**Hand-over after the customer visit: enclosed diesel generator set**

The customer rents power to building sites and outdoor events. They want a closed, self-contained diesel generator set that one person can start at the machine, often beside occupied buildings.

**Output**
- 27 kW at power factor 0.8, 400/230 V three-phase, 50 Hz
- 7 hours at that load on one filling

**Size and handling**
- At most 2,200 long, 950 wide and 1,450 mm high, as transported
- At most 1,000 kg with oil and coolant, without fuel
- Lifted from either long side on forks 125 wide and 50 mm thick
- Lifted by crane from a spreader with a full tank, with a factor of 1.25 for snatch

**Site**
- Outdoors in rain, up to 40 °C
- At most 70 dB(A) at 7 m
- A spill of 110% of the fuel must stay inside the set

**People**
- Finger reach to moving parts to ISO 13857, also with the doors open
- An emergency stop that can be reached with every door shut
- Fluids, filters, drive belt and battery reached without taking off the roof or a side panel
- One load cable, 28 mm across, connected by the customer's electrician

**What is fixed**
Our supply contract covers the engine: a four-cylinder, water-cooled diesel of 3.3 litres, 35.3 kW at 1,500 rpm. It has an SAE 3 flywheel housing and an SAE 11.5 flywheel, and comes with starter, charging alternator and a solenoid that shuts off the fuel.

**Our side**
We plan 1,200 sets a year. We are a sheet-metal and electrical-machine works. We have no large presses, so body panels can't rely on drawing tools.

**Design reasoning**

Sizes are in mm; x runs from the front to the control end.

## What the load asks

**1. Rate the set at 38 kVA.** 27 kW at 0.8 is 33.8 kVA, or 49 A. The engine gives 35.3 kW / 157 rad/s = 225 N m. I size the alternator for 55 A and 30.4 kW, which uses the engine fully. Six 1.4 wires in parallel give 9.24 mm², so 55 A is 6.0 A/mm².

The other cases that set sizes:
- Heat: about 24 kW from the radiator and 4 kW from the alternator.
- Crane: 958 kg filled, or 9,400 N. The mass lies toward the rear, so each rear eye takes 3,350 N and each front eye 1,350 N. With the factor of 1.25, a rear eye sees 4,190 N. I design all four for 4,700 N.

## Where the air goes

**2. Cool end first, hot end last.** Air enters by 20 grilles beside the alternator, passes the engine, and a pusher fan drives it through the radiator into a separate front chamber. At about 1.1 m³/s, 28 kW warms it by 28 / (1.1 × 1.2) = 21 K. A puller fan would send that warmed air to the alternator, whose own air already rises by 45 K (4 kW in 0.074 m³/s).

**3. The silencer stands in the outlet chamber.** Laid on the roof at 1,205, a lagged silencer 236 across with 30 of air under it would reach 1,471 and miss the height limit. Upright in front of the radiator it costs no height, and the outgoing air carries its heat away. The chamber holds nothing electric, so its roof can be open: 244 slots of 74 × 8. Its floor is a pan that drains through the base.

**4. Lined baffles behind the grilles.** They block most of the straight path for sound; the top and bottom grilles reach 48 past them. Doors, roof, baffles and front cover carry 25 of foam; the roof is bare over the exhaust.

## Turning 225 N m into 400 V

**5. One bearing, bolted to the flywheel.** A two-bearing alternator needs a second bearing and a flexible coupling on every set. Here two 1.5 steel discs drive the rotor, the engine carries its front end, and one 6306 carries the rear. Eight M12 bolts clamp the discs to the hub: 8 × 45 kN × 0.15 × 44 mm = 2,400 N m by friction, ten times the running torque.

**6. Four poles, no brushes.** Four poles at 1,500 rpm give 50 Hz. Slip rings would need brushes replaced, so a small exciter on the same shaft feeds the field through rotating diodes. Two ferrite magnets in the exciter start the voltage. The diodes turn outboard of the bearing, so a rear hatch bares them with the bearing left in place.

**7. Engine and alternator are one sprung unit.** Radiator, engine and alternator share four rubber mounts. About 615 kg on four is 154 kg each on average, against 180 kg rated; the load on the heaviest-laden mount must still be worked out from the unit's centre of gravity.

## Fuel, spills and forks in the base

**8. The tank lies in the base.** 27 kW of output needs about 32 kW at the crank with losses and fan. At 0.25 l/kWh that is 8 l/h, or 56 litres for 7 hours. A tank standing behind the alternator would fit the length, but would block the diode hatch. The flat tank, 668 × 700 × 168 with 5 walls, holds about 70 litres, of which the pick-up reaches about 66.

**9. The base is a welded tray.** Inside it measures 1,951 × 791, so 77 litres stand 50 deep, or about 75 round a tank that stays whole, between rails 183 high. Some bolts pass the wall 40 above the floor and are set in sealant.

**10. Fork loops are also the feet.** Bent from 6 plate, they leave 148 × 79 for a fork.

## A canopy that lifts the set

**11. Folded panels instead of a tube frame.** The 1.5 panels already need door jambs. Folded deep, these are the posts that carry the lifting load from the eyes to 4 thick angles on the rails. Beside its hole the eye has (60 − 32) × 6 = 168 mm², so 4,700 N gives 28 MPa; the 11 of steel above the hole sees 4,700 / (2 × 11 × 6) = 36 MPa in shear. A cross strut takes the inward pull of slings at the rear eyes; the bulkhead does so at the front.

**12. Controls at the cool end.** Breaker, controller and key sit behind a locked rear door. The stop button stands in a cup in the rear panel, outside that door. The load cable enters a fixed gland with a 32 bore, under its terminals.

## Making 1,200 a year

- **Panels, rails, guards, brackets:** laser-cut, bent and powder-coated. Every shape must unfold flat, and flanges are cut back where corners meet.
- **Grilles:** 24,000 a year pay for a mould. Polypropylene, cells drafted 1 degree, barbs that snap behind the panel.
- **Tank:** rotationally moulded HDPE, which needs only a light mould. Beads stiffen its flat faces.
- **Adaptor and end bracket:** cast iron on cores, with the fits turned.
- **Alternator fan:** gravity die-cast aluminium with tapered blades.
- **Cores:** stamped and stacked laminations; windings are wound and varnished.
- **Bought:** engine, radiator, cooling fan, mounts, battery, filters, hoses, exhaust bellows, bearing, breaker, latches, hinges, glands and fasteners.

## Order of assembly

1. Weld and coat the base; fit tank, straps, mounts and battery.
2. Build the rotor, lower it into the wound stator, then fit end bracket, diodes and cap.
3. Bolt the alternator to the engine, then the discs to the flywheel through the adaptor's windows.
4. Add feet, fan, radiator, guards and hoses; lower the unit onto its mounts.
5. Lay the engine loom; fit bulkhead and silencer.
6. Bolt on front frame, side panels and the rear panel with its wired control box.
7. Fit belt cover, doors, headers, strut, roof, eyes, service hatch, front cover and rain cap. Fill and test under load.

## Check against the brief

| Target | Verdict |
|---|---|
| 27 kW, 400/230 V, 50 Hz | Not shown at 40 °C: about 32 of 35.3 kW leaves under a tenth, and hot air takes some of it. Work in the engine maker's derating before release. At the full 30.4 kW the engine has no reserve; load test |
| 7 hours | Met by calculation: 66 / 8 = 8.2 h; consumption to be tested |
| 2,200 × 950 × 1,450 | Met: 1,984 × 832 × 1,282 over locks, bolt heads and shut rain flap |
| 1,000 kg | Met by calculation: adding up the groups gives about 900. The 842 kg specified is too low and must be corrected; weigh the first set |
| Forks 125 × 50 | Met: 148 × 79 |
| Crane, factor 1.25 | Eye met: 36 MPa in shear, where S355 yields at about 205. The stress in its bolts and the 1.5 jambs has to be calculated, then proved by a lift |
| Rain; 40 °C | To be tested |
| 70 dB(A) at 7 m | To be tested |
| 110% spill | Volume met; welds and sealed bolts need a leak test |
| ISO 13857 | **Missed** at the back of the fan guard: some 8 wide slots lie only 8 to 10 from the three pulleys and 14 from the belt, and those under the crank pulley 18, where 20 is needed. At the far side, the charging alternator's pulley comes within 4 of the slots when it is swung fully out to tension the belt. Those slots must be closed |
| Emergency stop | Met: in the rear panel, 640 above the ground, outside every door |
| Service access | Met for fluids, oil and fuel filters, belt and battery: the two filters hang at x = 846 and 764 in the near doorway (520 to 1,280), and the belt cover comes out by the far door. The air filter's element has to be turned between cleaner and door post on its way out; check that path in the model, then test it |
| 28 cable | Met: gland bore 32 |
| 1,200 a year | No drawing tools: met, the body panels are cut and folded. Capacity is open: add up the laser, bending and winding hours per set |

Trade-offs I accept:
- The air outlets open 0.188 m², 85% of the radiator's core, which costs fan pressure. I accept this only if the fan's curve shows that it still moves 1.1 m³/s; if not, the outlets must grow.
- The near half of the fan guard comes out only with a side panel off.
- A new alternator bearing means unbolting the cable box and shimming the rotor.
- The tank has no drain, so sludge is pumped out by the filler.

design.py (build123d, millimetres) builds the pieces and their assembly, and ends with product, the parts list, where each made piece names the folder of its shop programs. Its other words: bodies: what moves as one, the first standing still; joins: how the copies of a body hold; joints: a tree, each at 0 in the pose drawn; loops: pins that close a linkage; couples: gears, screws, belts and cables; order: each copy with the way it comes from, and how far; show: about six seconds of the product at work; yearly: how many are made in a year; spec: the ratings, loads, sizes and flows of such a product; drives: what moves each axis; harnesses: wires and cables with their ends, holds and runs, cut to length. Part 1 of 8:

FILE: design.py
"""Enclosed diesel generator set, 38 kVA, 400/230 V, 50 Hz.

x runs from the air outlet end to the control end; the near side is -y.
Repeated pieces stand about their own origin, the others about the datum of their module.
"""
from collections import Counter, namedtuple
from functools import cache
from math import acos, atan2, cos, dist, radians, sin, tan, tau

from build123d import *


# ---------------------------------------------------------------- sizes: base and canopy
LENGTH, HALF, SKIN, FOAM = 1960, 400, 1.5, 25
INNER, BACK = HALF - SKIN, LENGTH - SKIN  # inside of the panels, outside of the base
STRIP, BRACKET, PANE_T = 2, 3, 3  # other gauges
BEND_R = {1: 1, 1.5: 2, 2: 2, 3: 3, 4: 5, 5: 6, 6: 8}  # inside radius by thickness
BASE_T, BASE_Z, BASE_TOP = 3, 85, 268
RAIL_X, RAIL_TOP_W, RAIL_FOOT_W = (SKIN + BASE_T, BACK - BASE_T), 45, 40
FLOOR_T, BASE_RETURN, REAR_RETURN = 2, 140, 40
BASE_BOLT_X, BASE_BOLT_Z = 123, (127, 230)
FLOOR_Z = BASE_Z + FLOOR_T
DRAIN_AT, DRAIN_D, DRAIN_BOSS, DRAIN_RING = (1900, 200, FLOOR_Z), 20, (28, 14), (24, 1.5)  # flush with the floor; drains what is spilt in the base
RAIN_PIPE_AT, RAIN_PIPE_D, RAIN_PIPE_Z, RAIN_HOLE = (27, 200), 25, (BASE_Z - 5, BASE_TOP), 16  # takes the silencer chamber's water through the base
POCKET_X, POCKET_W, POCKET_L, POCKET_T = (762, 1608), 160, 50, 6
RIB_X, RIB_W, RIB_H, RIB_L = (190, 560, 1040), 80, 20, 680  # under the tank and the battery
MOUNT_X, MOUNT_Y, MOUNT_Z, MOUNT_H, MOUNT_HOLES = (770, 1600), 205, 230, 50, 110
BEARER_W, BEARER_H, BEARER_T = 110, 60, 4
TANK_X, TANK_HALF, TANK_TOP, TANK_WALL = (42, 710), 350, 255, 5
TANK_R, TANK_BEADS, BEAD_W, BEAD_H = 12, (160, 270, 380, 490), 44, 6  # the first bead lies under the silencer's bolts
FILLER, FILLER_D, FILLER_TOP, SENDER = (570, 300), 60, 320, (570, 30)
ELBOWS, ELBOW_H = ((600, -325), (600, -265)), 20  # pick-up and return
FILLER_HOLE, SENDER_D, ELBOW_D, BUSH_T = 50, 38, 14, 3
TANK_HOLES = [((*FILLER, TANK_TOP), FILLER_HOLE), ((*SENDER, TANK_TOP), SENDER_D + 2 * BUSH_T), *[((*p, TANK_TOP), ELBOW_D + 2 * BUSH_T) for p in ELBOWS]]
TANK_STOP_X, TANK_STOP_Z, TANK_STOP_W, SILL_W, SILL_H = 648, 134, 50, 16, 22
STRAP_W, STRAP_Y, STRAP_BOLT_X, STRAP_END = 30, 115, (25, 738), 12
BATTERY_AT, BATTERY_SIZE, TRAY_H, TRAY_BOLT = (1040, 255), (242, 175, 190), 40, 145
TRAY_END, TRAY_SIDE_H, POST_AT, POST_H, CELL_PITCH = TRAY_BOLT + 14, 25, (95, 55), 17, 38
BOTTLE_AT, BOTTLE_W, BOTTLE_STAY_W, BOTTLE_STAY_FOOT = (893, -300, 358), 66, 26, 30  # breather bottle, at its side bolts

ROOF_TOP, ROOF_EDGE, ROOF_CORNER_R, WALL_TOP, SKIRT, PANEL_RETURN = 1205, 1157, 7, 1200, 238, 20
ROOF_VENT_AT, ROOF_VENT, ROOF_VENT_PITCH, ROOF_VENT_COUNT, BLIND_HOLE = (187, 0), (74, 8), (79, 11), (4, 67), 70  # too narrow for a finger
ROOF_VENT_KEEP = 58  # no slot comes nearer to the tail pipe's axis
ROOF_BOLT_Z, SKIRT_BOLT_Z, CORNER_BOLT_X, CORNER_BOLT_Y = 1180, 252, 19, 378
ROOF_FOAM_Z = (ROOF_TOP - SKIN - FOAM, ROOF_TOP - SKIN)
GRILLE_BOLT_X, REAR_BOLT_Y = (1622, 1935), (-300, 0, 300)
POST_BOLT_X = ((444, 475), (1311, 1342))  # feet of the hinge post and the latch post
CORNER_SEAM, HINGE_SEAM, LATCH_SEAM, GAP = 41, 499, 1301, 1.5
CORNER_RETURN, CORNER_RETURN_Z, RETURN_BOLT_Y, RETURN_BOLT_Z = 44, 300, 365, (330, 600, 870, 1140)  # side panel and front frame are bolted together from inside
JAMB_Z, JAMB_STEP, JAMB_LIP, JAMB_DEPTH = (272, 1152.5), 30, 21, 82
COVER_HALF, COVER_Z, COVER_BOLT_Y, COVER_BOLT_Z = 369, (382, 1123), 357, (393, 752.5, 1112)
RIVET_Y, RIVET_Z, RIVET_HOLE, RETAINER_SHELF = (-320, 0, 320), (417, 972), 5.1, 13
VENT_Z, VENT_HOLE, VENT_PITCH, VENT_COUNT = 1042, 19, (22.3, 25), (30, 4)
VENT_GUARD_X, VENT_GUARD_Y, VENT_GUARD_Z, VENT_GUARD_SLOTS = 26, (10, 345), (978, 1110, 1140), (24, 2)  # between the vents and the silencer: its hem, step and top
GRILLE_SIZE, GRILLE_R, GRILLE_HOLE, GRILLE_CELL, GRILLE_CELLS, FIELD_CELLS = (270, 145), 20, (251, 127), (14.5, 24.5), (17, 5), 5
GRILLE_RIB, GRILLE_ROOT_R = 1.5, 0.6
GRILLE_Z, GRILLE_FIELD_Z = (-8, 2.5), (-3.3, -1.5)
BARB_X, BARB_W, BARB_Z, BARB_BITE, BARB_ROOM = [s * 5 * GRILLE_CELL[0] for s in (-1, 1)], 10, -SKIN - 0.4, 0.8, 2
SLIDE_W, SLIDE_DRAFT = 3 * GRILLE_CELL[0] - 2 * GRILLE_RIB, 0.4  # the rim is relieved where a slide forms each barb and its beam
GRILLES = [(x, 713 + 154 * k) for x in (1476, 1783) for k in range(-2, 3)]
BAFFLE_BOLT_X, BAFFLE_BOLT_Z = 1315, (407, 713, 1019)
BAFFLE_X, BAFFLE_Y, BAFFLE_Z = 1336, 290, (390, 1036)
SERVICE_X, SERVICE_Z, SERVICE_LAP, FAR_BAFFLE_END = (1332, 1927), (337, 1089), 26, 1923  # the far grilles come off with their baffle, beside the terminal box
SERVICE_BOLTS = [*[(x, z) for x in (1317, 1942) for z in BAFFLE_BOLT_Z], *[(sum(SERVICE_X) / 2, z) for z in (322, 1104)]]
FILTER_NOTCH, FILTER_LAP, FILTER_HATCH_BOLT_Z = (1440, -366, 828), (36, 14, 5), (860, 1010)  # the air filter's element comes out here
BULKHEAD_X, BULKHEAD_T, BULKHEAD_HALF, BULKHEAD_LIP, BULKHEAD_FLANGE, BULKHEAD_BOLT_Y = 353, 2, 372, (10, 27), 30, 364
PIPE_SLOT, SLOT_COVER_W, SLOT_COVER_BOLTS, SLOT_COVER_BOLT_Z = 62, 112, 90, 1168
EYE_X, EYE_W, EYE_T, EYE_BOLTS = (460, 1322), 60, 6, 30
EYE_Z, EYE_CHAMFER, EYE_HOLE, EYE_HOLE_Z = (-24, 77), 11, 32, 50  # from its bolts
DOUBLER_T, DOUBLER_Z = 4, (-88, -21, 20)  # its foot, its shoulder and its top, from the eye's bolts
PANEL_FOOT_X, PANEL_FOOT, PANEL_FOOT_BOLT_Y = (460, 1340), (38, 64), 375  # angles that take the eyes' pull into the rails
STRUT_END_T = 5
DOOR_Z, DOOR_DEPTH, DOOR_RETURN, SEAL_T, SEAL_W = 710, SKIN + FOAM, 18, 5, 13  # the seal is squeezed to 3.5
Door = namedtuple("Door", "width height hinge_z latch_x")
SIDE_DOOR = Door(LATCH_SEAM - HINGE_SEAM, 880, 310, 723)
CONTROL_DOOR = Door(500, 377, 120, 425)
DOORWAY = (HINGE_SEAM + JAMB_LIP, LATCH_SEAM - JAMB_LIP)
HEADER_Z, HEADER_T, HEADER_LIP, HEADER_TAB = DOOR_Z + SIDE_DOOR.height / 2 + 2 * GAP, 4, 28, 32
EYE_GRIP, STRUT_HALF = EYE_T + 2 * SKIN + DOUBLER_T + HEADER_T, INNER - DOUBLER_T - HEADER_T - STRUT_END_T
HINGE_W, HINGE_H, HINGE_T, HINGE_OUT, HINGE_HOLES = 86, 84, 3, 6.3, (27, 31)
HINGE_PIN_D, KNUCKLE_D = 6, 12
LATCH_SIZE, LATCH_RIM, LATCH_HOLE, LATCH_STUDS, DISH_DEPTH, LOCK_X, LOCK_D, PADDLE_H = (100, 120), 4, (85, 93), (60, 110), 18, -55, 24, 48
PADDLE_PIVOT, PADDLE_ARM, PADDLE_TURN = (28, 3), 25, 35.5
LATCH_BOLT_X, LATCH_BOLT_Y, LATCH_BOLT_H, LATCH_STROKE = (-22, 54), (25, 33), 16, 16  # the latch's bolt
TONGUE_X, TONGUE_Y, TONGUE_T, TONGUE_H, TONGUE_BITE, TONGUE_RAMP, KEEPER_SLOT = (32, LATCH_BOLT_X[1]), 40, 4, 32, 8, 26, 17

# ---------------------------------------------------------------- sizes: engine, from the block's front on the crank axis
ENGINE_X, CRANK_Z = 720, 480
BLOCK_L, BLOCK_HALF, DECK, HEAD_TOP, SUMP_JOINT, HOUSING_FACE, HOUSING_TOP = 480, 105, 350, 435, -10, 600, 226
PAD_Y, FOOT_T, FOOT_W, FOOT_BOLT_Z, SHELF_Z, SHELF_X = 155, 6, 68, (13, 41), 58, (8, 84)
GUSSET_X, GUSSET_H = 24, 190
FOOT_X, FOOT_Z = MOUNT_X[0] - ENGINE_X, MOUNT_Z + MOUNT_H - CRANK_Z
FAN_Z, FAN_D, FAN_X, BELT_X = 270, 436, -215, -138
FAN_HUB_D, FAN_CENTRE_T = 130, 3
PULLEYS = [(0, 0, 62), (185, 180, 27), (0, FAN_Z, 50)]  # crank, charging alternator, fan: y, z, groove radius
RADIATOR_X, RADIATOR_HALF, CORE_Z, RADIATOR_Z = (-350, -270), 238, (20, 520), (-40, 585)
RADIATOR_CAP, TOP_HOSE_Z, RADIATOR_OUTLET, WATER_INLET = (-300, 100), 555, (-310, 150), (-80, 90)
THERMOSTAT, COOLANT_BORE, AIR_BORE = (-37, 0), 34, 44
OVERFLOW_CAP, OVERFLOW_D, OVERFLOW_CLIP_Z, STUB_WALL, FUEL_BORE = (46, 305), 10, (480, 70), 3, 4.5
PAD_SLOPE, PLATE_SIZE, ROCKER_TOP, TIE_PITCH, PAIR_GAP = 53, (76, 30), 480, 130, 18.5
ARM_HALF, ARM_T, ARM_TOP, FILTER_BOLTS, FILTER_FLANGE = 243, 5, -60, ((21, -232), (71, -232)), 8
ARM_Y, SHELF_TOP = ARM_HALF + ARM_T, SHELF_Z + ARM_T
BRACE_Y, BRACE_W, BRACE_WAY = -45, 24, ((-70, 497), (-125, 545), (-250, 555))  # the radiator's stay
SHROUD_X, GUARD_X, GUARD_HALF, GUARD_LOW, SHAFT_HOLE = -240, (-266, -120), RADIATOR_HALF + 2 * SKIN, -24, 56
GUARD_SLOT, GUARD_PITCH, GUARD_ROW_PITCH = (52, 8), 13.5, 58
GUARD_ROWS, GUARD_TOP_Y = [[first + GUARD_ROW_PITCH * k for k in range(count)] for first, count in ((72, 8), (33, 4))]
GUARD_SIDE_X, GUARD_BACK_Y = [[first + GUARD_PITCH * k for k in range(count)] for first, count in ((-233.5, 7), (-222, 16))]
LAP_AT, LAP_W, LAP_BOLTS = (-202, -176), 46, 22  # where the far half of the guard laps over the near one
BELT_HATCH, BELT_COVER_LAP = (-176, 42), 24  # behind that x and above that z, the guard's far half comes off within the doorway
BELT_COVER_BOLT_Z, BELT_COVER_BOLT_Y = (90, 480), (60, 170)  # in its side; in its top and its back
BELT_SLOT_X = [BELT_HATCH[0] + 10 + GUARD_PITCH * k for k in range(3)]
CHARGER_SLOT, CHARGER_PIVOT_Z, CHARGER_STRAP_Z = ((165, 213), 30), 98, 256  # it swings 11 in and 16 out, which takes up 44 of belt
PAN_Z, PAN_HALF, PAN_PITCH, PAN_SLOTS, PAN_SLOPE_SLOTS = (16, -34, -90), 150, (62, GUARD_PITCH), (2, 21), (2, 6)  # the guard under the pulleys: top, knee, floor
SHIELD_X, SHIELD_Y, SHIELD_BACK, SHIELD_TOP, SHIELD_KNEE, SHIELD_HEM, SHIELD_R = (-30, 502), -240, -50, 502, 414, (-223, 371), 10
SHIELD_SLOT, SHIELD_PITCH, SHIELD_SLOTS, SHIELD_SLOT_Z = (73, 8), (80, 14), (6, 5), 453
SHIELD_HOLES, SHIELD_BOLTS = (36, 11), ((10, -145), (440, -145))
SHIELD_LIP, SHIELD_LIP_X, STAY_X, STAY_BOLT, STAY_FLANGE = (-195, 345), (290, 484), 496, (-132, 236), (12, 150)
STAY_BACK, STAY_FOOT, STAY_HOLES_AT, STAY_HOLE_PITCH, STAY_HOLES = -118, (-146, 224), (-128, 262), (14, 13), (7, 18)
RISER, RISER_TOP, RISER_SLOT, FLEX_D, SLEEVE_D, SLEEVE_START = (103, -160), 478, 78, 54, 60, 26
ELBOW_R, FLEX_CUFF = 60, 16  # the rigid elbow between the two bellows
OIL_FILTER, OIL_FILLER, OIL_CAP_Z, DIPSTICK, OIL_SWITCH = (126, -190), (371, -190), -24, (229, -162), (431, -138, 105)
FUEL_FILTER, FILTER_PORTS, LINE_D, LINE_BORE, LINE_R = (44, -300), ((41, -312, 70), (70, -312, 70)), 9, 6, 24
FEED_PORTS, RETURN_PORT, PUMP_INLET = ((47, -238, 213), (163, -238, 213)), (191, -232, 225), (14, -200, 295)
BREATHER, BLOCK_DRAIN, DRAIN_TAIL = (-14, -100, 352), (430, -BLOCK_HALF, 168), ((460, -185, -150), (425, -180, -198))
INJECTOR_X, INJECTOR_Y, INJECTOR_TOP, PUMP_PLATE_AT, PUMP_PLATE_SIZE = (34, 184, 304, 424), -72, 492, (74, -200, 318), (38, 20)
SOLENOID, STOP_PIVOT, STOP_PIN_Z, STOP_STROKE = (282, -265, 295), (232, -212, 225), 210, 15
SOLENOID_STUDS = (((-10, -15, 64), -25), ((-8, 14, 84), 10), ((18, 0, 80), 0))  # pull, hold, common: its foot, and the way its lead leaves
CLEANER, CLEANER_FOOT, CLEANER_INLET = (636, 414), 326, (575, -50)
PERCH_X, PERCH_W = (510, 580, 680), 200  # the air cleaner's bracket: heel, upright, tip
CLEANER_END, INTAKE, STARTER = 70, (400, 175, 398), (200, 50)

# ---------------------------------------------------------------- sizes: alternator, from the housing's face
SAE_BORE, SAE_CIRCLE, SAE_OUTSIDE = 409.6, 428.6, 451  # SAE housing 3
DISC_RECESS, DISC_CIRCLE, DISC_X, DISC_T = 352.4, 333.4, -39.6, 1.5  # SAE flywheel 11.5
HUB_X, HUB_D, HUB_NECK, HUB_CIRCLE, PILOT_D, DRIVE_D, SHOULDER_X = (DISC_X + 2 * DISC_T, 18), 118, 90, 88, 40, 55, 62
PRESSURE_T, DISC_WASHER = 6, (18, 10.5, 5)  # the plate that clamps the discs to the hub; washers at their rim: outside, bore, height
KEY_L, KEY_W, KEY_H, KEY_SUNK, KEYWAY_DEPTH = 80, 16, 10, 6, 4.3  # parallel key, DIN 6885
BLOWER_D, BLOWER_X, BLOWER_BLADES = 300, (20, 25, 83), 11  # its disc's two faces, its blades' tips
BLOWER_ROOT, BLADE_SIZE, BLADE_R = 11, (64, 6), 115  # the disc thickens toward the hub, which feeds it
SHRINK, LIGHT_SHRINK = 0.08, 0.05  # interference of the shrunk seats, and of the two thin ones
FRAME_X, FRAME_BORE, FRAME_D, FRAME_T, RING_D, RING_T, RING_CIRCLE = (100, 480), 320, 330, 8, 380, 12, 356
SPIGOT_L, SPIGOT_PLAY, FRAME_RELIEF = 5, 0.1, 317  # the frame is opened behind the core, where the air enters the ducts
ADAPTOR_D, ADAPTOR_FLANGE, ADAPTOR_EYE, SCREEN_X, SCREEN_SCREW, SCREEN_T = 396, 14, 280, 57, 46, 1
FAN_EYE, FAN_BAFFLE_T = 206, (7, 10)  # the baffle covers the blades, 3 from their edges; the rotor just passes its eye
SCREEN_W, SCREEN_ARC, SCREEN_SLOT, SCREEN_SLOT_TURNS = 62, 100, (46, 8), range(-36, 37, 3)
CORE_X, STATOR_BORE, AIR_GAP, ROTOR_SEAT = (155, 415), 200, 1, 58  # 400 V takes 890 ampere-turns a pole at no load, 2590 at 55 A and power factor 0.8
CORE_MID = sum(CORE_X) / 2
KEYS = ((10, DRIVE_D), (CORE_MID, ROTOR_SEAT))  # the middle of each key, and its seat
STATOR_SLOTS, SLOT_R, TOOTH_W, SLOT_CORNER, LINER_T, LINER_CUFF, WEDGE_SIZE = 36, (101.5, 122.25), 9, 2, 0.25, 3, (8, 1.5)
END_TURNS, END_TURN_L, END_TURN_GAP, CORE_PIN = (104, 134), 40, 4, (10, 14)
POLE_W, SHOE_W, SHOE_Z, COIL_W, COIL_ROOT, WRAP_T = 64, 120, 76, 114, 35, 0.5
SHOE_OFFSET = 5  # of each pole face's centre: the gap opens from 1 to 2 at the tips, which rounds the wave
DAMPER_T, DAMPER_D, DAMPER_R, DAMPER_TURNS = 3, 6, 92, (-18, -6, 6, 18)
POLE_ENDS = (CORE_X[0] - DAMPER_T, CORE_X[1] + DAMPER_T)
COIL_X = (POLE_ENDS[0] - (COIL_W - POLE_W) / 2, POLE_ENDS[1] + (COIL_W - POLE_W) / 2)
COIL_ROD_D, COIL_ROD_Y, POLE_WEDGE_T, POLE_WEDGE_L = 8, 18, 3, 210
EXCITER_X, EXCITER_D, EXCITER_BORE, EXCITER_GAP, EXCITER_SEAT = (472, 537), 190, 121, 0.5, 40
EXCITER_POLES, EXCITER_POLE_W, EXCITER_BUILD, EXCITER_COIL_Z, YOKE_BORE = 8, 28, 11, (65, 80), 170
MAGNET_SIZE, MAGNET_FLOOR, MAGNET_PLAY = (60, 8, 4), 65, 0.2  # in the faces of two like poles of the exciter; they alone excite about an eighth of the rated voltage
ARMATURE_SLOTS, ARMATURE_SLOT_R, ARMATURE_TOOTH_W, ARMATURE_WEDGE = 12, (38, 56), 12, (16, 1.5)  # 1.3 T in the teeth when the hot field takes 11 A at 92 V
ARMATURE_TURNS, ARMATURE_TURN_L = (36, 54), 12
MAIN_POLE, EXCITER_POLE = (POLE_ENDS, POLE_W), (EXCITER_X, EXCITER_POLE_W)
BEARING_X, BEARING_BORE, BEARING_D, BEARING_W = EXCITER_X[1] + 24, 30, 72, 19  # 6306
BEARING_PLAY, O_RING_CORD, O_RING_GROOVE, JACK_D = 0.02, 2.5, (76, 3.4), 8  # the outer ring slides in an H7 seat, and an O-ring keeps it from turning
GROOVE_D, GROOVE_W = 28.6, 1.6  # circlip 30 x 1.5, DIN 471
BRACKET_BACK, BOSS_END, CAST_STOCK = BEARING_X + 7, BEARING_X + BEARING_W + 1, 3
CARRIER_X, CARRIER_D, CARRIER_SEAT, DIODE_R, DIODE_W, DIODE_H, DIODE_SCREWS = (BOSS_END + 4, BOSS_END + 14), 130, 25, 46, 20, 14, 48  # the rectifier turns outboard of the bearing
SHAFT_X = (DISC_X - 2, CARRIER_X[1])
SHAFT_STEPS = [(PILOT_D, HUB_X[0]), (DRIVE_D + SHRINK, SHOULDER_X), (65, CORE_X[0]), (ROTOR_SEAT + SHRINK, CORE_X[1]), (48, EXCITER_X[0]),
               (EXCITER_SEAT + LIGHT_SHRINK, EXCITER_X[1]), (37, BEARING_X), (BEARING_BORE + 0.01, CARRIER_X[0]), (CARRIER_SEAT + 0.04, SHAFT_X[1])]  # diameter, to x
SHAFT_BORE, SHAFT_BORE_L, CROSS_HOLE_D, CROSS_HOLES = 14, 153, 12, ((450, -45), (460, 135))  # the way under the bearing for the leads of field and armature: x, turn
DIODE_CAP_D, DIODE_CAP_RIM, DIODE_CAP_CIRCLE, DIODE_CAP_X = 158, 198, 184, CARRIER_X[1] + DIODE_H + 7
CAP_VENTS, BRACKET_VENTS, VENT_CIRCLE = (24, 8), (4, 20), 132  # count, diameter: the fan draws air over the diodes and through the exciter
INLET_R, INLET_W, INLET_ARC, INLETS, INLET_SLOTS, INLET_SCREEN_BORE = 131, 30, 37, 8, 72, 226  # the end bracket's air inlets, and their screen
DUCTS, DUCT_W, DUCT_DEPTH, SLIT_SIZE = 12, 60, 9, (14, 3)  # cooling ducts in the stator's back; the slits that open the slots
CRADLE_W, CRADLE_L, CRADLE_TOP, SADDLE_H, SADDLE_EYE = 130, 2 * MOUNT_Y + 70, -100, 52, 25
BOX_X, BOX_HALF, BOX_Z, SADDLE_X, SADDLE_T, BOARD_AT = (215, 460), 140, (170, 290), (245, 456), 6, (295, 0)
LEAD_HOLE_X, LEAD_HOLE_D, GROMMET_HOLE, REGULATOR_AT = 430, 44, 35, (285, 235)
REGULATOR_SIZE, REGULATOR_HOLES, REGULATOR_PLUGS, STANDOFF_H = (110, 76), (100, 66), ((46, 3), (46, 20)), 10
TERMINAL_STUDS, BOARD_H, STUD_L, NUT_H, STUD_LUGS = (-45, -15, 15, 45), 26, 20, 5.2, (2.5, 2.5, 2.5, 3.5)  # two lugs on each phase, three on N
CONE_WASHER = (14, 1.5)  # DIN 6796, pressed flat
LEAD_CLIP_D, LEAD_CLIP_R = 5, 128  # holds the exciter's leads, on a web of the end bracket

# ---------------------------------------------------------------- sizes: exhaust and controls
SILENCER_AT, SILENCER_D, SILENCER_H, CAP_T, BAFFLES_Z = (160, 185, 400), 220, 600, 2, (150, 400)
INLET, PIPE_D, PIPE_Z, PIPE_R, JOINT_X, FLANGE_HOLES, FLANGE_T = (40, -45), 50, 1120, 100, 500, 90, 8
SILENCER_BOLT_Y, SILENCER_SEAT, SILENCER_STAY, SILENCER_STAY_W, BOLT_EDGE = 132, (80, 144), (30, 650), 40, 18
STAY_SLEEVE, STAY_WASHER, STAY_SLIDE = (12, 8.4, 3.2), (24, 8.4, 2), (-7, 3)  # the hot silencer grows 3.4, and its stay slides on a sleeve: outside, bore, height
PORT_CIRCLE, PORT_D, WEEP_AT, WEEP_D = 140, 28, (-85, 0), 4  # holes in the silencer's baffles and bottom
TANK_SHIELD_W, TANK_SHIELD_DROP = 230, 30  # under the silencer's bottom
PIPE_WALL, TAIL_L, GASKET_T, LAGGING_T, LAGGING_X = 2, 320, 1.5, 8, (BULKHEAD_X + 4 - JOINT_X, -30)
SILENCER_LAGGING_Z, LAGGING_PINCH, HOT_ROOM = (5, SILENCER_H - 5), 0.4, 100  # the roof's foam keeps that far from the axis of the exhaust pipe
OUTLET, TAIL_D, TAIL_TOP, FLAP_TURN, FLAP_PIVOT, CAP_BOLT = (-48, 20), 76.1, 1252, -60, (88, 2), (-56, -22)
CONTROL_Z, CONTROL_DEPTH, CONTROL_MARGIN, FASCIA_Y, FASCIA_INSET, CONTROL_BOLT_Z = 930, 132.5, 15, 76, 16, 208
CONTROL_HALF, FASCIA_STUD_X, FASCIA_STUD_Z = CONTROL_DOOR.height / 2 + 4.5, 438, (-40, -20)  # the box's inside; earth studs of fascia and box
RAIL_Z, RAIL_MID, RAIL_L, BREAKER_X, CONTROLLER_AT = (105, 5, -90), 240, 340, 330, (150, 80)
POLE, WAY, WAYS, FUSE_WAY, END_STOP_W = 17.8, 6.2, 12, 8.2, 9.5  # widths on the rail
BREAKER_H, TERMINAL_H, TRANSFORMER_H, MOUTH, TAP_MOUTH = 85, 48, 44, 23.5, 9  # heights, and how far before the rail the wires enter
KEY_AT, KEY_HOLE, KEY_BEZEL, KEY_TURN, KEY_BLOCK, KEY_MOUTH = (150, -8), 22.3, (30, 9), 90, (10, 40, 45), 37
LOAD_WINDOW, LOAD_COVER_LAP = ((285, 395), (-150, -55)), (20, 10)  # the fascia opens over the load terminals
SPACERS = [(x, z) for x in (35, 465) for z in (-75, 75)]
CASE_SIZE, CASE_H, CASE_WALL, CASE_SCREWS, BOARD_SCREWS, BOARD_Z, PCB = (170, 120), 30, 2.5, (182, 96), (124, 80), 12, 1.6
BOARD_SIZE, PCB_CORNER, CONTROLLER_PLUGS = (136, 92), 2, [(x, 28) for x in (-58, -3, 26)]  # pin 1 of engine, current and voltage plug
CASE_R, DISPLAY_WINDOW, TAIL_SLOT, BREAKER_CUTOUT, CONTROLLER_CUTOUT = 8, (66, 17), (16, 4), (73, 46), (130, 84)
TOGGLE_Y, DISPLAY_Y, DISPLAY_PINS, KEYPAD_Y, KEYPAD_SOCKET_Y = -62, 22, (-32, 15.5), -25, -38
TRUNK_X, TRUNK_Y, TRUNK_Z, TOP_RUN_Z, STOP_RUN_Z, LOOP_Y = 55, CONTROL_DEPTH - 7.5 - MOUTH, -36, 170, -135, 114  # where the looms run in the control box
FEED_RUN_Z, FEED_TIE_X, TIE_H = 156, (408, 364), 25  # the power leads, before the current transformer
STOP_AT, CUP_D, CUP_DEPTH, CUP_HOLE = (-215, 640), 112, 28, 22.4  # the head stands proud for a palm, with 30 round it for the fingers that reset it
CABLE_BOX_X, CABLE_BOX_Y, CABLE_BOX_TOP = 1842, (34, 144), CONTROL_Z - CONTROL_HALF - SKIN  # inside of the box in which the load cable's cores fan out, under their terminals
CABLE_FLOOR_Z, CABLE_FLOOR_SLOPE, CABLE_DRIP = 650, 18, 4  # its floor falls to a lip outside the rear panel
CABLE_FLANGE_X, CABLE_FLANGE_W, CABLE_WINDOW_L = (1850, 1925), 24, 40
GLAND_PLATE_X, GLAND_PLATE_TOP, GLAND_PLATE_SLOPE = 1900, 708.5, 60  # the load gland looks out and down, so the cable comes straight in
CAP_ROOM = 102  # the hatch's foam keeps that far from the alternator's axis
HATCH_HALF, HATCH_Z, HATCH_CORNER, HATCH_R, HATCH_LAP = 205, (284, 584), 60, 20, 22  # the way to the alternator's diodes and inlet screen
HATCH_BOLTS = [*[(s * (HATCH_HALF + HATCH_LAP / 2), z) for s in (-1, 1) for z in (300, 490)], *[(y, HATCH_Z[1] + HATCH_LAP / 2) for y in (-100, 170)]]
LUG, CLIP_T, CLIP_REACH, CLAMP_TAIL, CLAMP_HOOD = 2, 2, 20, 36, 12  # room for a cable lug; P-clips; battery clamps
CLIP_SIZES = (*[19] * 5, 12, 10)  # the loom, then its branches to starter and charging alternator
LOOM_Z, LOOM_CLIP_X, LOOM_PLUG_X = 810, (1640, 1420), 1530  # on the near baffle, where the engine is unplugged
RELAY_X, FEED_FUSE_X, RELAY_Z, RELAY_W, TAB_DROP = (246, 112, 156), 201, 308, 40, 52  # start, pull and hold relay, on the engine's block
STRAP_STUD_X, STRAP_STUD_Y, STRAP_STUD_Z = 62, 60, (350, 235)  # the doors' earth straps

# ---------------------------------------------------------------- datums
X, Y, Z = Vector(1, 0, 0), Vector(0, 1, 0), Vector(0, 0, 1)
CUT = Mode.SUBTRACT


def facing(at, way):
    """A place whose z points along way."""
    return Plane(origin=at, z_dir=way).location


def point(datum, *at):
    return (datum * Pos(*at)).position


def heading(datum, way):
    return point(datum, *way) - datum.position


def cable_floor(x):
    """The point (x, z) on the cable box's floor."""
    return x, CABLE_FLOOR_Z - (x - CABLE_BOX_X) * tan(radians(CABLE_FLOOR_SLOPE))


CANOPY = Location()
ENGINE = Pos(ENGINE_X, 0, CRANK_Z)
ALTERNATOR = ENGINE * Pos(HOUSING_FACE, 0, 0)
SILENCER = Pos(*SILENCER_AT)
FAN = ENGINE * facing((FAN_X, 0, FAN_Z), -X)
EXHAUST_JOINT, PIPE_END = Pos(JOINT_X, RISER[1], PIPE_Z), point(SILENCER, *INLET, 70)
PIPE_WAY = [point(EXHAUST_JOINT, -3, 0, 0), Vector(PIPE_END.X, RISER[1], PIPE_Z), Vector(PIPE_END.X, PIPE_END.Y, PIPE_Z), PIPE_END]
FLEX_WAY = [point(ENGINE, *RISER, RISER_TOP + GASKET_T), point(ENGINE, *RISER, PIPE_Z - CRANK_Z), point(EXHAUST_JOINT, GASKET_T, 0, 0)]
RAIN_CAP = SILENCER * Pos(*OUTLET, TAIL_TOP - SILENCER_AT[2]) * Rot(0, 0, FLAP_TURN)
BATTERY = Pos(*BATTERY_AT, FLOOR_Z)
POSTS = [(Pos(s * POST_AT[0], POST_AT[1], BATTERY_SIZE[2] - POST_H), d) for s, d in ((1, 19.5), (-1, 17.9))]  # battery post + and -, taper 1 in 9
CLAMPS = [BATTERY * Pos(0, 0, STRIP) * post * Rot(0, 0, turn) for (post, _), turn in zip(POSTS, (90, 0))]  # the plus lead leaves over the battery's end, away from the strap
TERMINAL_BOARD = Pos(*BOARD_AT, BOX_Z[0] + SKIN)
REGULATOR = Pos(REGULATOR_AT[0], -BOX_HALF, REGULATOR_AT[1]) * Rot(-90, 0, 0)
RECTIFIER = ALTERNATOR * Rot(45, 0, 0)
DIODE_CAP = ALTERNATOR * facing((DIODE_CAP_X, 0, 0), -X)
POLES = [ALTERNATOR * Rot(90 * k, 0, 0) for k in range(4)]  # each pole, and each slot, lies along its z
SLOTS = [ALTERNATOR * Rot(360 * k / STATOR_SLOTS, 0, 0) for k in range(STATOR_SLOTS)]
ARMATURE_SLOT_PLACES = [ALTERNATOR * Rot(360 * k / ARMATURE_SLOTS, 0, 0) for k in range(ARMATURE_SLOTS)]
EXCITER_POLE_PLACES = [ALTERNATOR * Rot(360 * k / EXCITER_POLES, 0, 0) for k in range(EXCITER_POLES)]
DAMPER_BARS = [Rot(90 * k + turn, 0, 0) * Pos(CORE_MID, 0, DAMPER_R) for k in range(4) for turn in DAMPER_TURNS]
COIL_RODS = [Rot(90 * k, 0, 0) * Pos(CORE_MID, s * COIL_ROD_Y, SHOE_Z + COIL_ROD_D / 2) for k in range(4) for s in (-1, 1)]
CORE_PIN_AT = facing((CORE_MID, FRAME_D / 2 - CORE_PIN[1], 0), Y)
LEAD_WEB = Rot(-180 / INLETS, 0, 0)
LEAD_CLIP = LEAD_WEB * Plane(origin=(FRAME_X[1] - 3, 0, LEAD_CLIP_R), x_dir=-Y, z_dir=-X).location
# A door's datum lies on its hinge seam: x toward the latch
CONTROL = Pos(LENGTH, -CONTROL_DOOR.width / 2, CONTROL_Z) * Rot(0, 0, 90)
DOORS = [(Pos(HINGE_SEAM, -HALF, DOOR_Z), SIDE_DOOR), (Pos(HINGE_SEAM, HALF, DOOR_Z) * Rot(180, 0, 0), SIDE_DOOR), (CONTROL, CONTROL_DOOR)]
HINGES = [at * Pos(0, 0, s * door.hinge_z) for at, door in DOORS for s in (-1, 1)]
LATCHES = [at * Pos(door.latch_x, 0, 0) for at, door in DOORS]
BEARERS = [Pos(x, 0, MOUNT_Z) for x in MOUNT_X]
DRAIN = facing(DRAIN_AT, -Z)
TANK_STOPS = [Pos(TANK_STOP_X, 0, 0) * Rot(0, 0, turn) for turn in (0, 180)]
MOUNTS = [Pos(x, s * MOUNT_Y, MOUNT_Z) for x in MOUNT_X for s in (-1, 1)]
FEET = [MOUNTS[0] * Pos(0, 0, MOUNT_H), MOUNTS[1] * Pos(0, 0, MOUNT_H) * Rot(0, 0, 180)]
SHELVES = [ENGINE * Pos(sum(SHELF_X) / 2, 0, SHELF_TOP) * Rot(0, 0, turn) for turn in (0, 180)]
HOSE_PAIR = Pos(183, -258, 115) * Rot(-11, 0, 45)  # breather and return hose, tied together
DATA_PLATES = [Pos(515, -203.5, 122.5) * Rot(PAD_SLOPE, 0, 90), Pos(538, -160, 168) * Rot(35, 0, 0)]
CONTROLLER = CONTROL * Pos(CONTROLLER_AT[0], FASCIA_Y, CONTROLLER_AT[1]) * Rot(90, 0, 0)
KEY_SWITCH = CONTROL * Pos(KEY_AT[0], FASCIA_Y, KEY_AT[1]) * Rot(90, 0, 0)
RAIL_FACE = CONTROL * Pos(0, CONTROL_DEPTH - 7.5, 0)
BREAKER = RAIL_FACE * Pos(BREAKER_X, 0, RAIL_Z[1])
STOP_BUTTON, STOP_X = facing((BACK - CUP_DEPTH + SKIN, *STOP_AT), X), STOP_AT[0] + CONTROL_DOOR.width / 2
BOX_GLAND = facing((BOARD_AT[0], BOX_HALF, BOX_Z[0] + 40), Y)
CONTROL_GLANDS = [facing((470, CONTROL_DEPTH + SKIN, 160), Y), facing((75, CONTROL_DEPTH + SKIN, -168), Y),
                  facing((STOP_X, LOOP_Y, -CONTROL_HALF - SKIN), -Z)]  # power, engine loom, stop button
PLATE_FOOT = cable_floor(GLAND_PLATE_X)
PLATE_KNEE = (GLAND_PLATE_X + (GLAND_PLATE_TOP - PLATE_FOOT[1]) / tan(radians(GLAND_PLATE_SLOPE)), GLAND_PLATE_TOP)
LOAD_GLAND = Pos((PLATE_FOOT[0] + PLATE_KNEE[0]) / 2, sum(CABLE_BOX_Y) / 2, (PLATE_FOOT[1] + PLATE_KNEE[1]) / 2) * Rot(0, 180 - GLAND_PLATE_SLOPE, 0)
POLE_X = [BREAKER_X + POLE * (k - 1.5) for k in range(5)]  # L1, L2, L3, N, PE
SENSING_X = POLE_X[0] - POLE / 2 - 2 * FUSE_WAY
WAY_X = [200 + WAY * (k - 2) for k in range(WAYS)]  # two for the stop button, then the engine's
RAIL_ROWS = [(0, SENSING_X - 2 * FUSE_WAY, POLE_X[2] + POLE / 2), (1, POLE_X[0] - POLE / 2, POLE_X[3] + POLE / 2),
             (2, WAY_X[0] - WAY / 2, WAY_X[-1] + WAY / 2), (2, POLE_X[0] - POLE / 2, POLE_X[4] + POLE / 2)]  # rail, from, to
# A tie mount's datum lies on the box's back: x along its loom
TIE_MOUNTS = [CONTROL * Plane(origin=(x, CONTROL_DEPTH, z), x_dir=way, z_dir=-Y).location
              for x, z, way in ((110, TRUNK_Z, -X), (TRUNK_X, 10, Z), (220, TOP_RUN_Z, -X), (110, STOP_RUN_Z, -X),
                                *[(x, FEED_RUN_Z, -X) for x in FEED_TIE_X])]
END_STOPS = [RAIL_FACE * Pos(x, 0, RAIL_Z[k]) for k, low, high in RAIL_ROWS for x in (low - END_STOP_W / 2, high + END_STOP_W / 2)]
# A P-clip's datum lies under its bolt: x toward the loom, z off the face
CLIPS = [Plane(origin=p, x_dir=u, z_dir=w).location for p, u, w in (
    *[((x, SKIN - BAFFLE_Y, LOOM_Z - CLIP_REACH), Z, Y) for x in LOOM_CLIP_X], *[((MOUNT_X[0] + 20, y, MOUNT_Z), X, Z) for y in (-70, 70)],
    (point(ENGINE, 150, 140, 45), X, Y), *[(point(ENGINE, x, 140, 200), -Z, Y) for x in (262, 105)])]
OVERFLOW_CLIPS = [Plane(origin=(RADIATOR_X[0] + 17, RADIATOR_HALF, z), x_dir=X, z_dir=Y).location for z in OVERFLOW_CLIP_Z]
DRAIN_END = facing(DRAIN_TAIL[1], Vector(DRAIN_TAIL[1]) - Vector(DRAIN_TAIL[0]))
*RELAYS, FEED_FUSE = [ENGINE * Plane(origin=(x, BLOCK_HALF, RELAY_Z), x_dir=-Z, z_dir=Y).location for x in (*RELAY_X, FEED_FUSE_X)]
WELD_STUDS = [*[at * facing(p, way) for (at, _), z in zip(DOORS, STRAP_STUD_Z) for p, way in (((STRAP_STUD_X, SKIN, z), Y), ((JAMB_LIP, STRAP_STUD_Y, z), X))],
              ALTERNATOR * Pos(385, 50, BOX_Z[0] + SKIN), facing((MOUNT_X[1] + CRADLE_W / 2, -150, 305), X), facing((MOUNT_X[1] + BEARER_W / 2, -150, 210), X),
              *[CONTROL * facing((FASCIA_STUD_X, y, z), way) for y, z, way in zip((FASCIA_Y + SKIN, CONTROL_DEPTH), FASCIA_STUD_Z, (Y, -Y))]]
STUD_HOSTS = ["Door-1", "Near side panel-1", "Door-2", "Far side panel-1", "Terminal box-1", "Frame foot-1", "Bearer-2", "Fascia-1", "Control box-1"]
BOARD_STUDS = [ALTERNATOR * TERMINAL_BOARD * Pos(x, 0, BOARD_H + NUT_H) for x in TERMINAL_STUDS]  # on the base nuts
STARTER_STUD, STARTER_TAG = facing((350, STARTER[0] + 12, STARTER[1] + 58), -X), facing((350, STARTER[0] - 12, STARTER[1] + 76), -X)
CHARGER_STUD, CHARGER_TAG = [facing((30, PULLEYS[1][0] + 20, PULLEYS[1][1] + z), X) for z in (-15, 20)]
BLOCK_EARTH, HEAT_SENDER = facing((225, 140, 45), Y), facing((462, -BLOCK_HALF - 27, 368), -Y)


def centred(size, mid=0):
    return mid - size / 2, mid + size / 2


def grown(span, by):
    return span[0] - by, span[1] + by


def grid(size):
    return [(u * size[0] / 2, v * size[1] / 2) for u in (-1, 1) for v in (-1, 1)]


def ring(x, circle, count, start=0):
    """Points of a bolt circle about the x axis."""
    turns = [radians(start + 360 * k / count) for k in range(count)]
    return [(x, circle / 2 * cos(a), circle / 2 * sin(a)) for a in turns]


# ---------------------------------------------------------------- bolted seams
PITCH = {3: 0.5, 4: 0.7, 5: 0.8, 6: 1, 8: 1.25, 10: 1.5, 12: 1.75}
CLEAR = {3: 3.4, 3.5: 4, 4: 4.5, 5: 5.5, 6: 7, 8: 9, 10: 11, 12: 13.5}
FLANGE_HEAD = {5: (8, 5.4, 11.8, 1), 6: (10, 6.6, 14.2, 1.1), 8: (13, 8.1, 18, 1.2), 10: (15, 9.2, 22.3, 1.5), 12: (16, 11.5, 26.6, 1.8)}  # DIN 6921
SHEET_NUT = {5: (6.4, 8.7, 2), 6: (8.7, 11, 4), 8: (10.5, 14, 6.5)}  # hole, body, height; M8 is a weld nut, DIN 929
Row = namedtuple("Row", "bolt d length seats grip host nut depth")


def row(d, length, points, way, grip, host, nut="Clinch nut", datum=CANOPY, kind="Bolt M", depth=None):
    """Like bolts whose heads look along way. They pass grip, then enter nuts on host or, with no nut, its tapped holes."""
    return Row(f"{kind}{d}x{length}", d, length, [datum * facing(p, way) for p in points], grip, host, nut and f"{nut} M{d}", depth or length - grip + 3)


def both(d, length, points, way, grip, host, nut="Clinch nut", datum=CANOPY, **more):
    """A row on the near side and its mirror image. In host, {side} is Near or Far and {n} is 1 or 2."""
    return [row(d, length, [(x, s * y, z) for x, y, z in points], Vector(way.X, s * way.Y, way.Z), grip, host.format(side=side, n=n), nut, datum, **more)
            for s, side, n in ((1, "Near", 1), (-1, "Far", 2))]


def hinge_rows(side, hosts):
    return [row(6, 12, [(side * HINGE_HOLES[0], -HINGE_T, s * door.hinge_z + k * HINGE_HOLES[1]) for s in (-1, 1) for k in (-1, 1)],
                -Y, HINGE_T + SKIN, host, datum=at, kind="Button screw M") for (at, door), host in zip(DOORS, hosts)]


SEAMS = {
    "base front": both(6, 12, [(x, -INNER, z) for x, z in ((CORNER_BOLT_X, BASE_BOLT_Z[0]), *[(BASE_BOLT_X, z) for z in BASE_BOLT_Z])], -Y, 2 * BASE_T, "Base front-1"),
    "base rear": both(6, 12, [(GRILLE_BOLT_X[1], -INNER, BASE_BOLT_Z[0])], -Y, 2 * BASE_T, "Base rear-1"),
    "tank stops": both(6, 12, [(TANK_STOP_X, -INNER, TANK_STOP_Z)], -Y, BASE_T + STRIP, "Tank stop-{n}"),
    "tank straps": [row(6, 12, [(x, s * STRAP_Y, MOUNT_Z + STRIP) for s in (-1, 1)], Z, STRIP + t, host)
                    for x, t, host in zip(STRAP_BOLT_X, (BRACKET, BEARER_T), ("Strap ledge-1", "Bearer-1"))],
    "mount base": [row(8, 16, [(x, s * MOUNT_Y + k * MOUNT_HOLES / 2, MOUNT_Z + 3) for s in (-1, 1) for k in (-1, 1)], Z, 3 + BEARER_T, f"Bearer-{n}", "Weld nut")
                   for n, x in enumerate(MOUNT_X, 1)],
    "mount top": [row(12, 25, [(0, 0, MOUNT_H + FOOT_T)], Z, FOOT_T, f"Mount-{n}", None, at) for n, at in enumerate(MOUNTS, 1)],
    "battery": [row(6, 12, [(s * TRAY_BOLT, 0, TRAY_H + STRIP) for s in (-1, 1)], Z, 2 * STRIP, "Battery tray-1", datum=BATTERY)],
    "bottle": [row(6, 12, [(s * (BOTTLE_W / 2 + BRACKET), 0, 0)], s * X, BRACKET, "Breather bottle head-1", None, Pos(*BOTTLE_AT)) for s in (-1, 1)],
    "posts": [row(6, 16, [(8, 22, 8)], X, 9, f"{pole} clamp-1", None, at, depth=7) for pole, at in zip(("Plus", "Minus"), CLAMPS)],
    "clips": [row(6, 12, [(0, 0, CLIP_T)], Z, CLIP_T + t, host, nut, at) for at, (t, host, nut) in
              zip(CLIPS, [(SKIN, "Near inlet baffle-1", "Clinch nut")] * 2 + [(BEARER_T, "Bearer-1", "Clinch nut")] * 2 + [(0, "Cylinder block-1", None)] * 3)],
    "relays": [row(6, 12, [(0, 0, BRACKET)], Z, BRACKET, "Cylinder block-1", None, at) for at in (*RELAYS, FEED_FUSE)],
    "block earth": [row(8, 16, [(0, 0, LUG)], Z, LUG, "Cylinder block-1", None, ENGINE * BLOCK_EARTH)],
    "rain cap": [row(6, 20, [(CAP_BOLT[0], -5, CAP_BOLT[1])], -Y, 10, None, "Nut", RAIN_CAP)],
    "earth": [row(8, 16, [(BACK, -200, 150)], X, BASE_T, "Base rear-1", "Weld nut")],
    "duct floor": both(6, 12, [(x, -BULKHEAD_BOLT_Y, BASE_TOP + BULKHEAD_T) for x in (90, 300)], Z, BULKHEAD_T + BASE_T, "{side} rail-1"),
    "front skirt": [row(6, 12, [(0, k * CORNER_BOLT_Y, SKIRT_BOLT_Z) for k in (-1, 0, 1)], -X, SKIN + BASE_T, "Base front-1")],
    "corner skirt": both(6, 16, [(CORNER_BOLT_X, -HALF, SKIRT_BOLT_Z)], -Y, SKIN + 2 * BASE_T, "Base front-1"),
    "side skirt": both(6, 16, [(59, -HALF, SKIRT_BOLT_Z)], -Y, SKIN + 2 * BASE_T, "Base front-1"),
    "corner post": both(6, 12, [(CORNER_SEAM + SKIN, -RETURN_BOLT_Y, z) for z in RETURN_BOLT_Z], X, 2 * SKIN, "Front frame-1"),
    "mid skirt": both(6, 12, [(251, -HALF, SKIRT_BOLT_Z)], -Y, SKIN + BASE_T, "{side} rail-1"),
    "post foot": both(8, 16, [(x, -HALF, SKIRT_BOLT_Z) for post in POST_BOLT_X for x in post], -Y, SKIN + BASE_T, "{side} rail-1", "Weld nut"),
    "grille skirt": both(6, 12, [(x, -HALF, SKIRT_BOLT_Z) for x in GRILLE_BOLT_X], -Y, SKIN + BASE_T, "{side} rail-1"),
    "rear skirt": [row(6, 12, [(LENGTH, y, SKIRT_BOLT_Z) for y in REAR_BOLT_Y], X, SKIN + BASE_T, "Base rear-1")],
    "rear corner": both(6, 12, [(LENGTH, -CORNER_BOLT_Y, z) for z in BAFFLE_BOLT_Z], X, 2 * SKIN, "{side} grille panel-1"),
    "rear hatch": [row(6, 12, [(LENGTH + SKIN, *p) for p in HATCH_BOLTS], X, 2 * SKIN, "Rear panel-1")],
    "baffle front": [row(6, 12, [(BAFFLE_BOLT_X, -HALF, z) for z in BAFFLE_BOLT_Z], -Y, 2 * SKIN, "Near inlet baffle-1")],
    "baffle rear": [row(6, 12, [(LENGTH, -BAFFLE_Y - 20, z) for z in BAFFLE_BOLT_Z[::2]], X, 2 * SKIN, "Near inlet baffle-1")],
    "service hatch": [row(6, 12, [(x, HALF + SKIN, z) for x, z in SERVICE_BOLTS], Y, 2 * SKIN, "Far grille panel-1")],

    "filter hatch": [row(6, 12, [(FILTER_NOTCH[0] + FILTER_LAP[0] / 2, 2 * SKIN - BAFFLE_Y, z) for z in FILTER_HATCH_BOLT_Z], Y, 2 * SKIN, "Near inlet baffle-1")],
    "cover": [row(6, 12, [(-SKIN, k * COVER_BOLT_Y, z) for z in COVER_BOLT_Z for k in (-1, 0, 1) if k or z != COVER_BOLT_Z[1]], -X, 2 * SKIN, "Front frame-1")],
    "roof front": [row(6, 12, [(-SKIN, k * CORNER_BOLT_Y, ROOF_BOLT_Z) for k in (-1, 0, 1)], -X, 2 * SKIN, "Front frame-1"),
                   *both(6, 12, [(CORNER_BOLT_X, -HALF - SKIN, ROOF_BOLT_Z)], -Y, 2 * SKIN, "Front frame-1")],
    "roof side": both(6, 12, [(x, -HALF - SKIN, ROOF_BOLT_Z) for x in GRILLE_BOLT_X], -Y, 2 * SKIN, "{side} grille panel-1"),
    "roof rear": [row(6, 12, [(LENGTH + SKIN, y, ROOF_BOLT_Z) for y in REAR_BOLT_Y], X, 2 * SKIN, "Rear panel-1")],
    "roof top": [row(6, 12, [(BULKHEAD_X + BULKHEAD_FLANGE / 2, y, ROOF_TOP) for y in REAR_BOLT_Y], Z, SKIN + BULKHEAD_T, "Bulkhead-1")],
    "front eyes": both(8, 25, [(x, -HALF - SKIN - EYE_T, ROOF_BOLT_Z) for x in centred(EYE_BOLTS, EYE_X[0])], -Y, EYE_GRIP, "{side} door header-1", "Weld nut"),
    "rear eyes": both(8, 30, [(x, -HALF - SKIN - EYE_T, ROOF_BOLT_Z) for x in centred(EYE_BOLTS, EYE_X[1])], -Y, EYE_GRIP + STRUT_END_T, "Strut end-{n}", "Weld nut"),
    "panel feet": both(8, 16, [(x, -PANEL_FOOT_BOLT_Y, BASE_TOP + DOUBLER_T) for foot in PANEL_FOOT_X for x in centred(EYE_BOLTS, foot)], Z, DOUBLER_T + BASE_T,
                       "{side} rail-1", "Weld nut"),
    "headers": [r for x, way, panel in zip(grown(DOORWAY, -HEADER_T), (X, -X), ("{side} side panel-1", "{side} grille panel-1"))
                for r in both(6, 12, [(x, JAMB_STEP - HALF + HEADER_TAB - 12, HEADER_Z - HEADER_LIP + 12)], way, HEADER_T + SKIN, panel)],
    "hinge post": hinge_rows(-1, ("Near side panel-1", "Far side panel-1", "Rear panel-1")),
    "hinge door": hinge_rows(1, ("Door-1", "Door-2", "Control door-1")),
    "tongue": [row(5, 10, [(41, TONGUE_Y + TONGUE_T, s * TONGUE_H / 4) for s in (-1, 1)], Y, TONGUE_T, f"Latch bolt-{n}", None, at) for n, at in enumerate(LATCHES, 1)],
    "engine feet": both(12, 25, [(FOOT_X, -PAD_Y - FOOT_T, z) for z in FOOT_BOLT_Z], -Y, FOOT_T, "Cylinder block-1", None, ENGINE),
    "radiator": both(8, 16, [(x, -ARM_Y, -95) for x in (-328, -292)], -Y, ARM_T, "Radiator-1", None, ENGINE),
    "shroud": both(6, 12, [(-290, -RADIATOR_HALF - SKIN, z) for z in (60, FAN_Z, 480)], -Y, SKIN, "Radiator-1", None, ENGINE),
    "fan guard": both(6, 12, [(-256, -GUARD_HALF, z) for z in (100, 440)], -Y, 2 * SKIN, "Fan shroud-1", datum=ENGINE),
    "guard lap": [row(6, 12, [(x, LAP_AT[1], CORE_Z[1] + 2 * SKIN) for x in centred(LAP_BOLTS, LAP_AT[0])], Z, 2 * SKIN, "Near fan guard-1", datum=ENGINE)],
    "belt cover": [row(6, 12, points, way, 2 * SKIN, "Far fan guard-1", datum=ENGINE) for x, z in [[v - BELT_COVER_LAP / 2 for v in BELT_HATCH]]
                   for points, way in (([(x, GUARD_HALF + SKIN, v) for v in BELT_COVER_BOLT_Z], Y), ([(x, BELT_COVER_BOLT_Y[0], CORE_Z[1] + 3 * SKIN)], Z),
                                       ([(GUARD_X[1] + SKIN, BELT_COVER_BOLT_Y[1], z)], X))],
    "overflow clips": [row(6, 12, [(0, 0, CLIP_T)], Z, CLIP_T, "Radiator-1", None, ENGINE * at) for at in OVERFLOW_CLIPS],
    "pulley guard": both(6, 12, [(x, -GUARD_HALF - SKIN, 0) for x in (-201, -140)], -Y, 2 * SKIN, "{side} fan guard-1", datum=ENGINE),
    "fan": [row(8, 20, ring(FAN_X - FAN_CENTRE_T, 44, 4), -X, FAN_CENTRE_T, "Fan pulley-1", None, ENGINE * Pos(0, 0, FAN_Z))],
    "filter": both(8, 20, [(*p, SHELF_TOP + FILTER_FLANGE) for p in FILTER_BOLTS], Z, FILTER_FLANGE + ARM_T, "Filter shelf-{n}", "Weld nut", ENGINE),
    "radiator stay": [row(8, 16, [(x, BRACE_Y - ARM_T, z)], -Y, ARM_T, host, None, ENGINE, depth=12) for (x, z), host in zip(BRACE_WAY[::2], ("Cylinder head-1", "Radiator-1"))],
    "shield": [row(6, 12, [(*p, SHIELD_TOP) for p in SHIELD_BOLTS], Z, SKIN, "Exhaust manifold-1", None, ENGINE)],
    "shield stay": [row(6, 12, [(STAY_X, *STAY_BOLT)], -X, SKIN, "Flywheel housing-1", None, ENGINE)],
    "cleaner bracket": [row(8, 16, [(530, s * 70, HOUSING_TOP + BRACKET) for s in (-1, 1)], Z, BRACKET, "Flywheel housing-1", None, ENGINE)],
    "cleaner": [row(8, 16, [(CLEANER[0], s * 40, CLEANER_FOOT - BRACKET) for s in (-1, 1)], -Z, BRACKET, "Air cleaner-1", None, ENGINE, depth=14)],
    "riser": [row(8, 20, [(RISER[0], RISER[1] + s * FLANGE_HOLES / 2, RISER_TOP + GASKET_T + FLANGE_T) for s in (-1, 1)], Z, GASKET_T + FLANGE_T,
                  "Exhaust manifold-1", None, ENGINE, "Exhaust bolt M", depth=12)],
    "exhaust joint": [row(8, 30, [(JOINT_X + GASKET_T + FLANGE_T, RISER[1] + s * FLANGE_HOLES / 2, PIPE_Z) for s in (-1, 1)], X, GASKET_T + 2 * FLANGE_T,
                          None, "Exhaust nut", kind="Exhaust bolt M")],
    "silencer foot": [row(8, 12, [(0, s * SILENCER_BOLT_Y, BASE_TOP + BULKHEAD_T + BRACKET - SILENCER_AT[2]) for s in (-1, 1)], Z, BRACKET + BULKHEAD_T,
                          "Bulkhead-1", "Weld nut", SILENCER)],
    "silencer stay": [row(8, 16, [(BULKHEAD_X - grip - SILENCER_AT[0], *SILENCER_STAY)], -X, grip, "Bulkhead-1", "Weld nut", SILENCER)
                      for grip in [STAY_WASHER[2] + STAY_SLEEVE[2] + BULKHEAD_T]],
    "slot cover": [row(6, 12, [(BULKHEAD_X - BULKHEAD_T - SKIN, y, SLOT_COVER_BOLT_Z) for y in centred(SLOT_COVER_BOLTS, RISER[1])], -X, SKIN + BULKHEAD_T, "Bulkhead-1")],
    "discs": [row(10, 25, ring(HUB_X[0] + DISC_WASHER[2], DISC_CIRCLE, 8), X, 2 * DISC_T + DISC_WASHER[2], "Flywheel-1", None, ALTERNATOR, "Cap screw M")],
    "hub": [row(12, 30, ring(DISC_X - PRESSURE_T, HUB_CIRCLE, 8, 22.5), -X, 2 * DISC_T + PRESSURE_T, "Coupling hub-1", None, ALTERNATOR, "Hub bolt M")],  # they hold 2400 N m by friction
    "housing": [row(10, 30, ring(ADAPTOR_FLANGE, SAE_CIRCLE, 12, 15), X, ADAPTOR_FLANGE, "Flywheel housing-1", None, ALTERNATOR)],
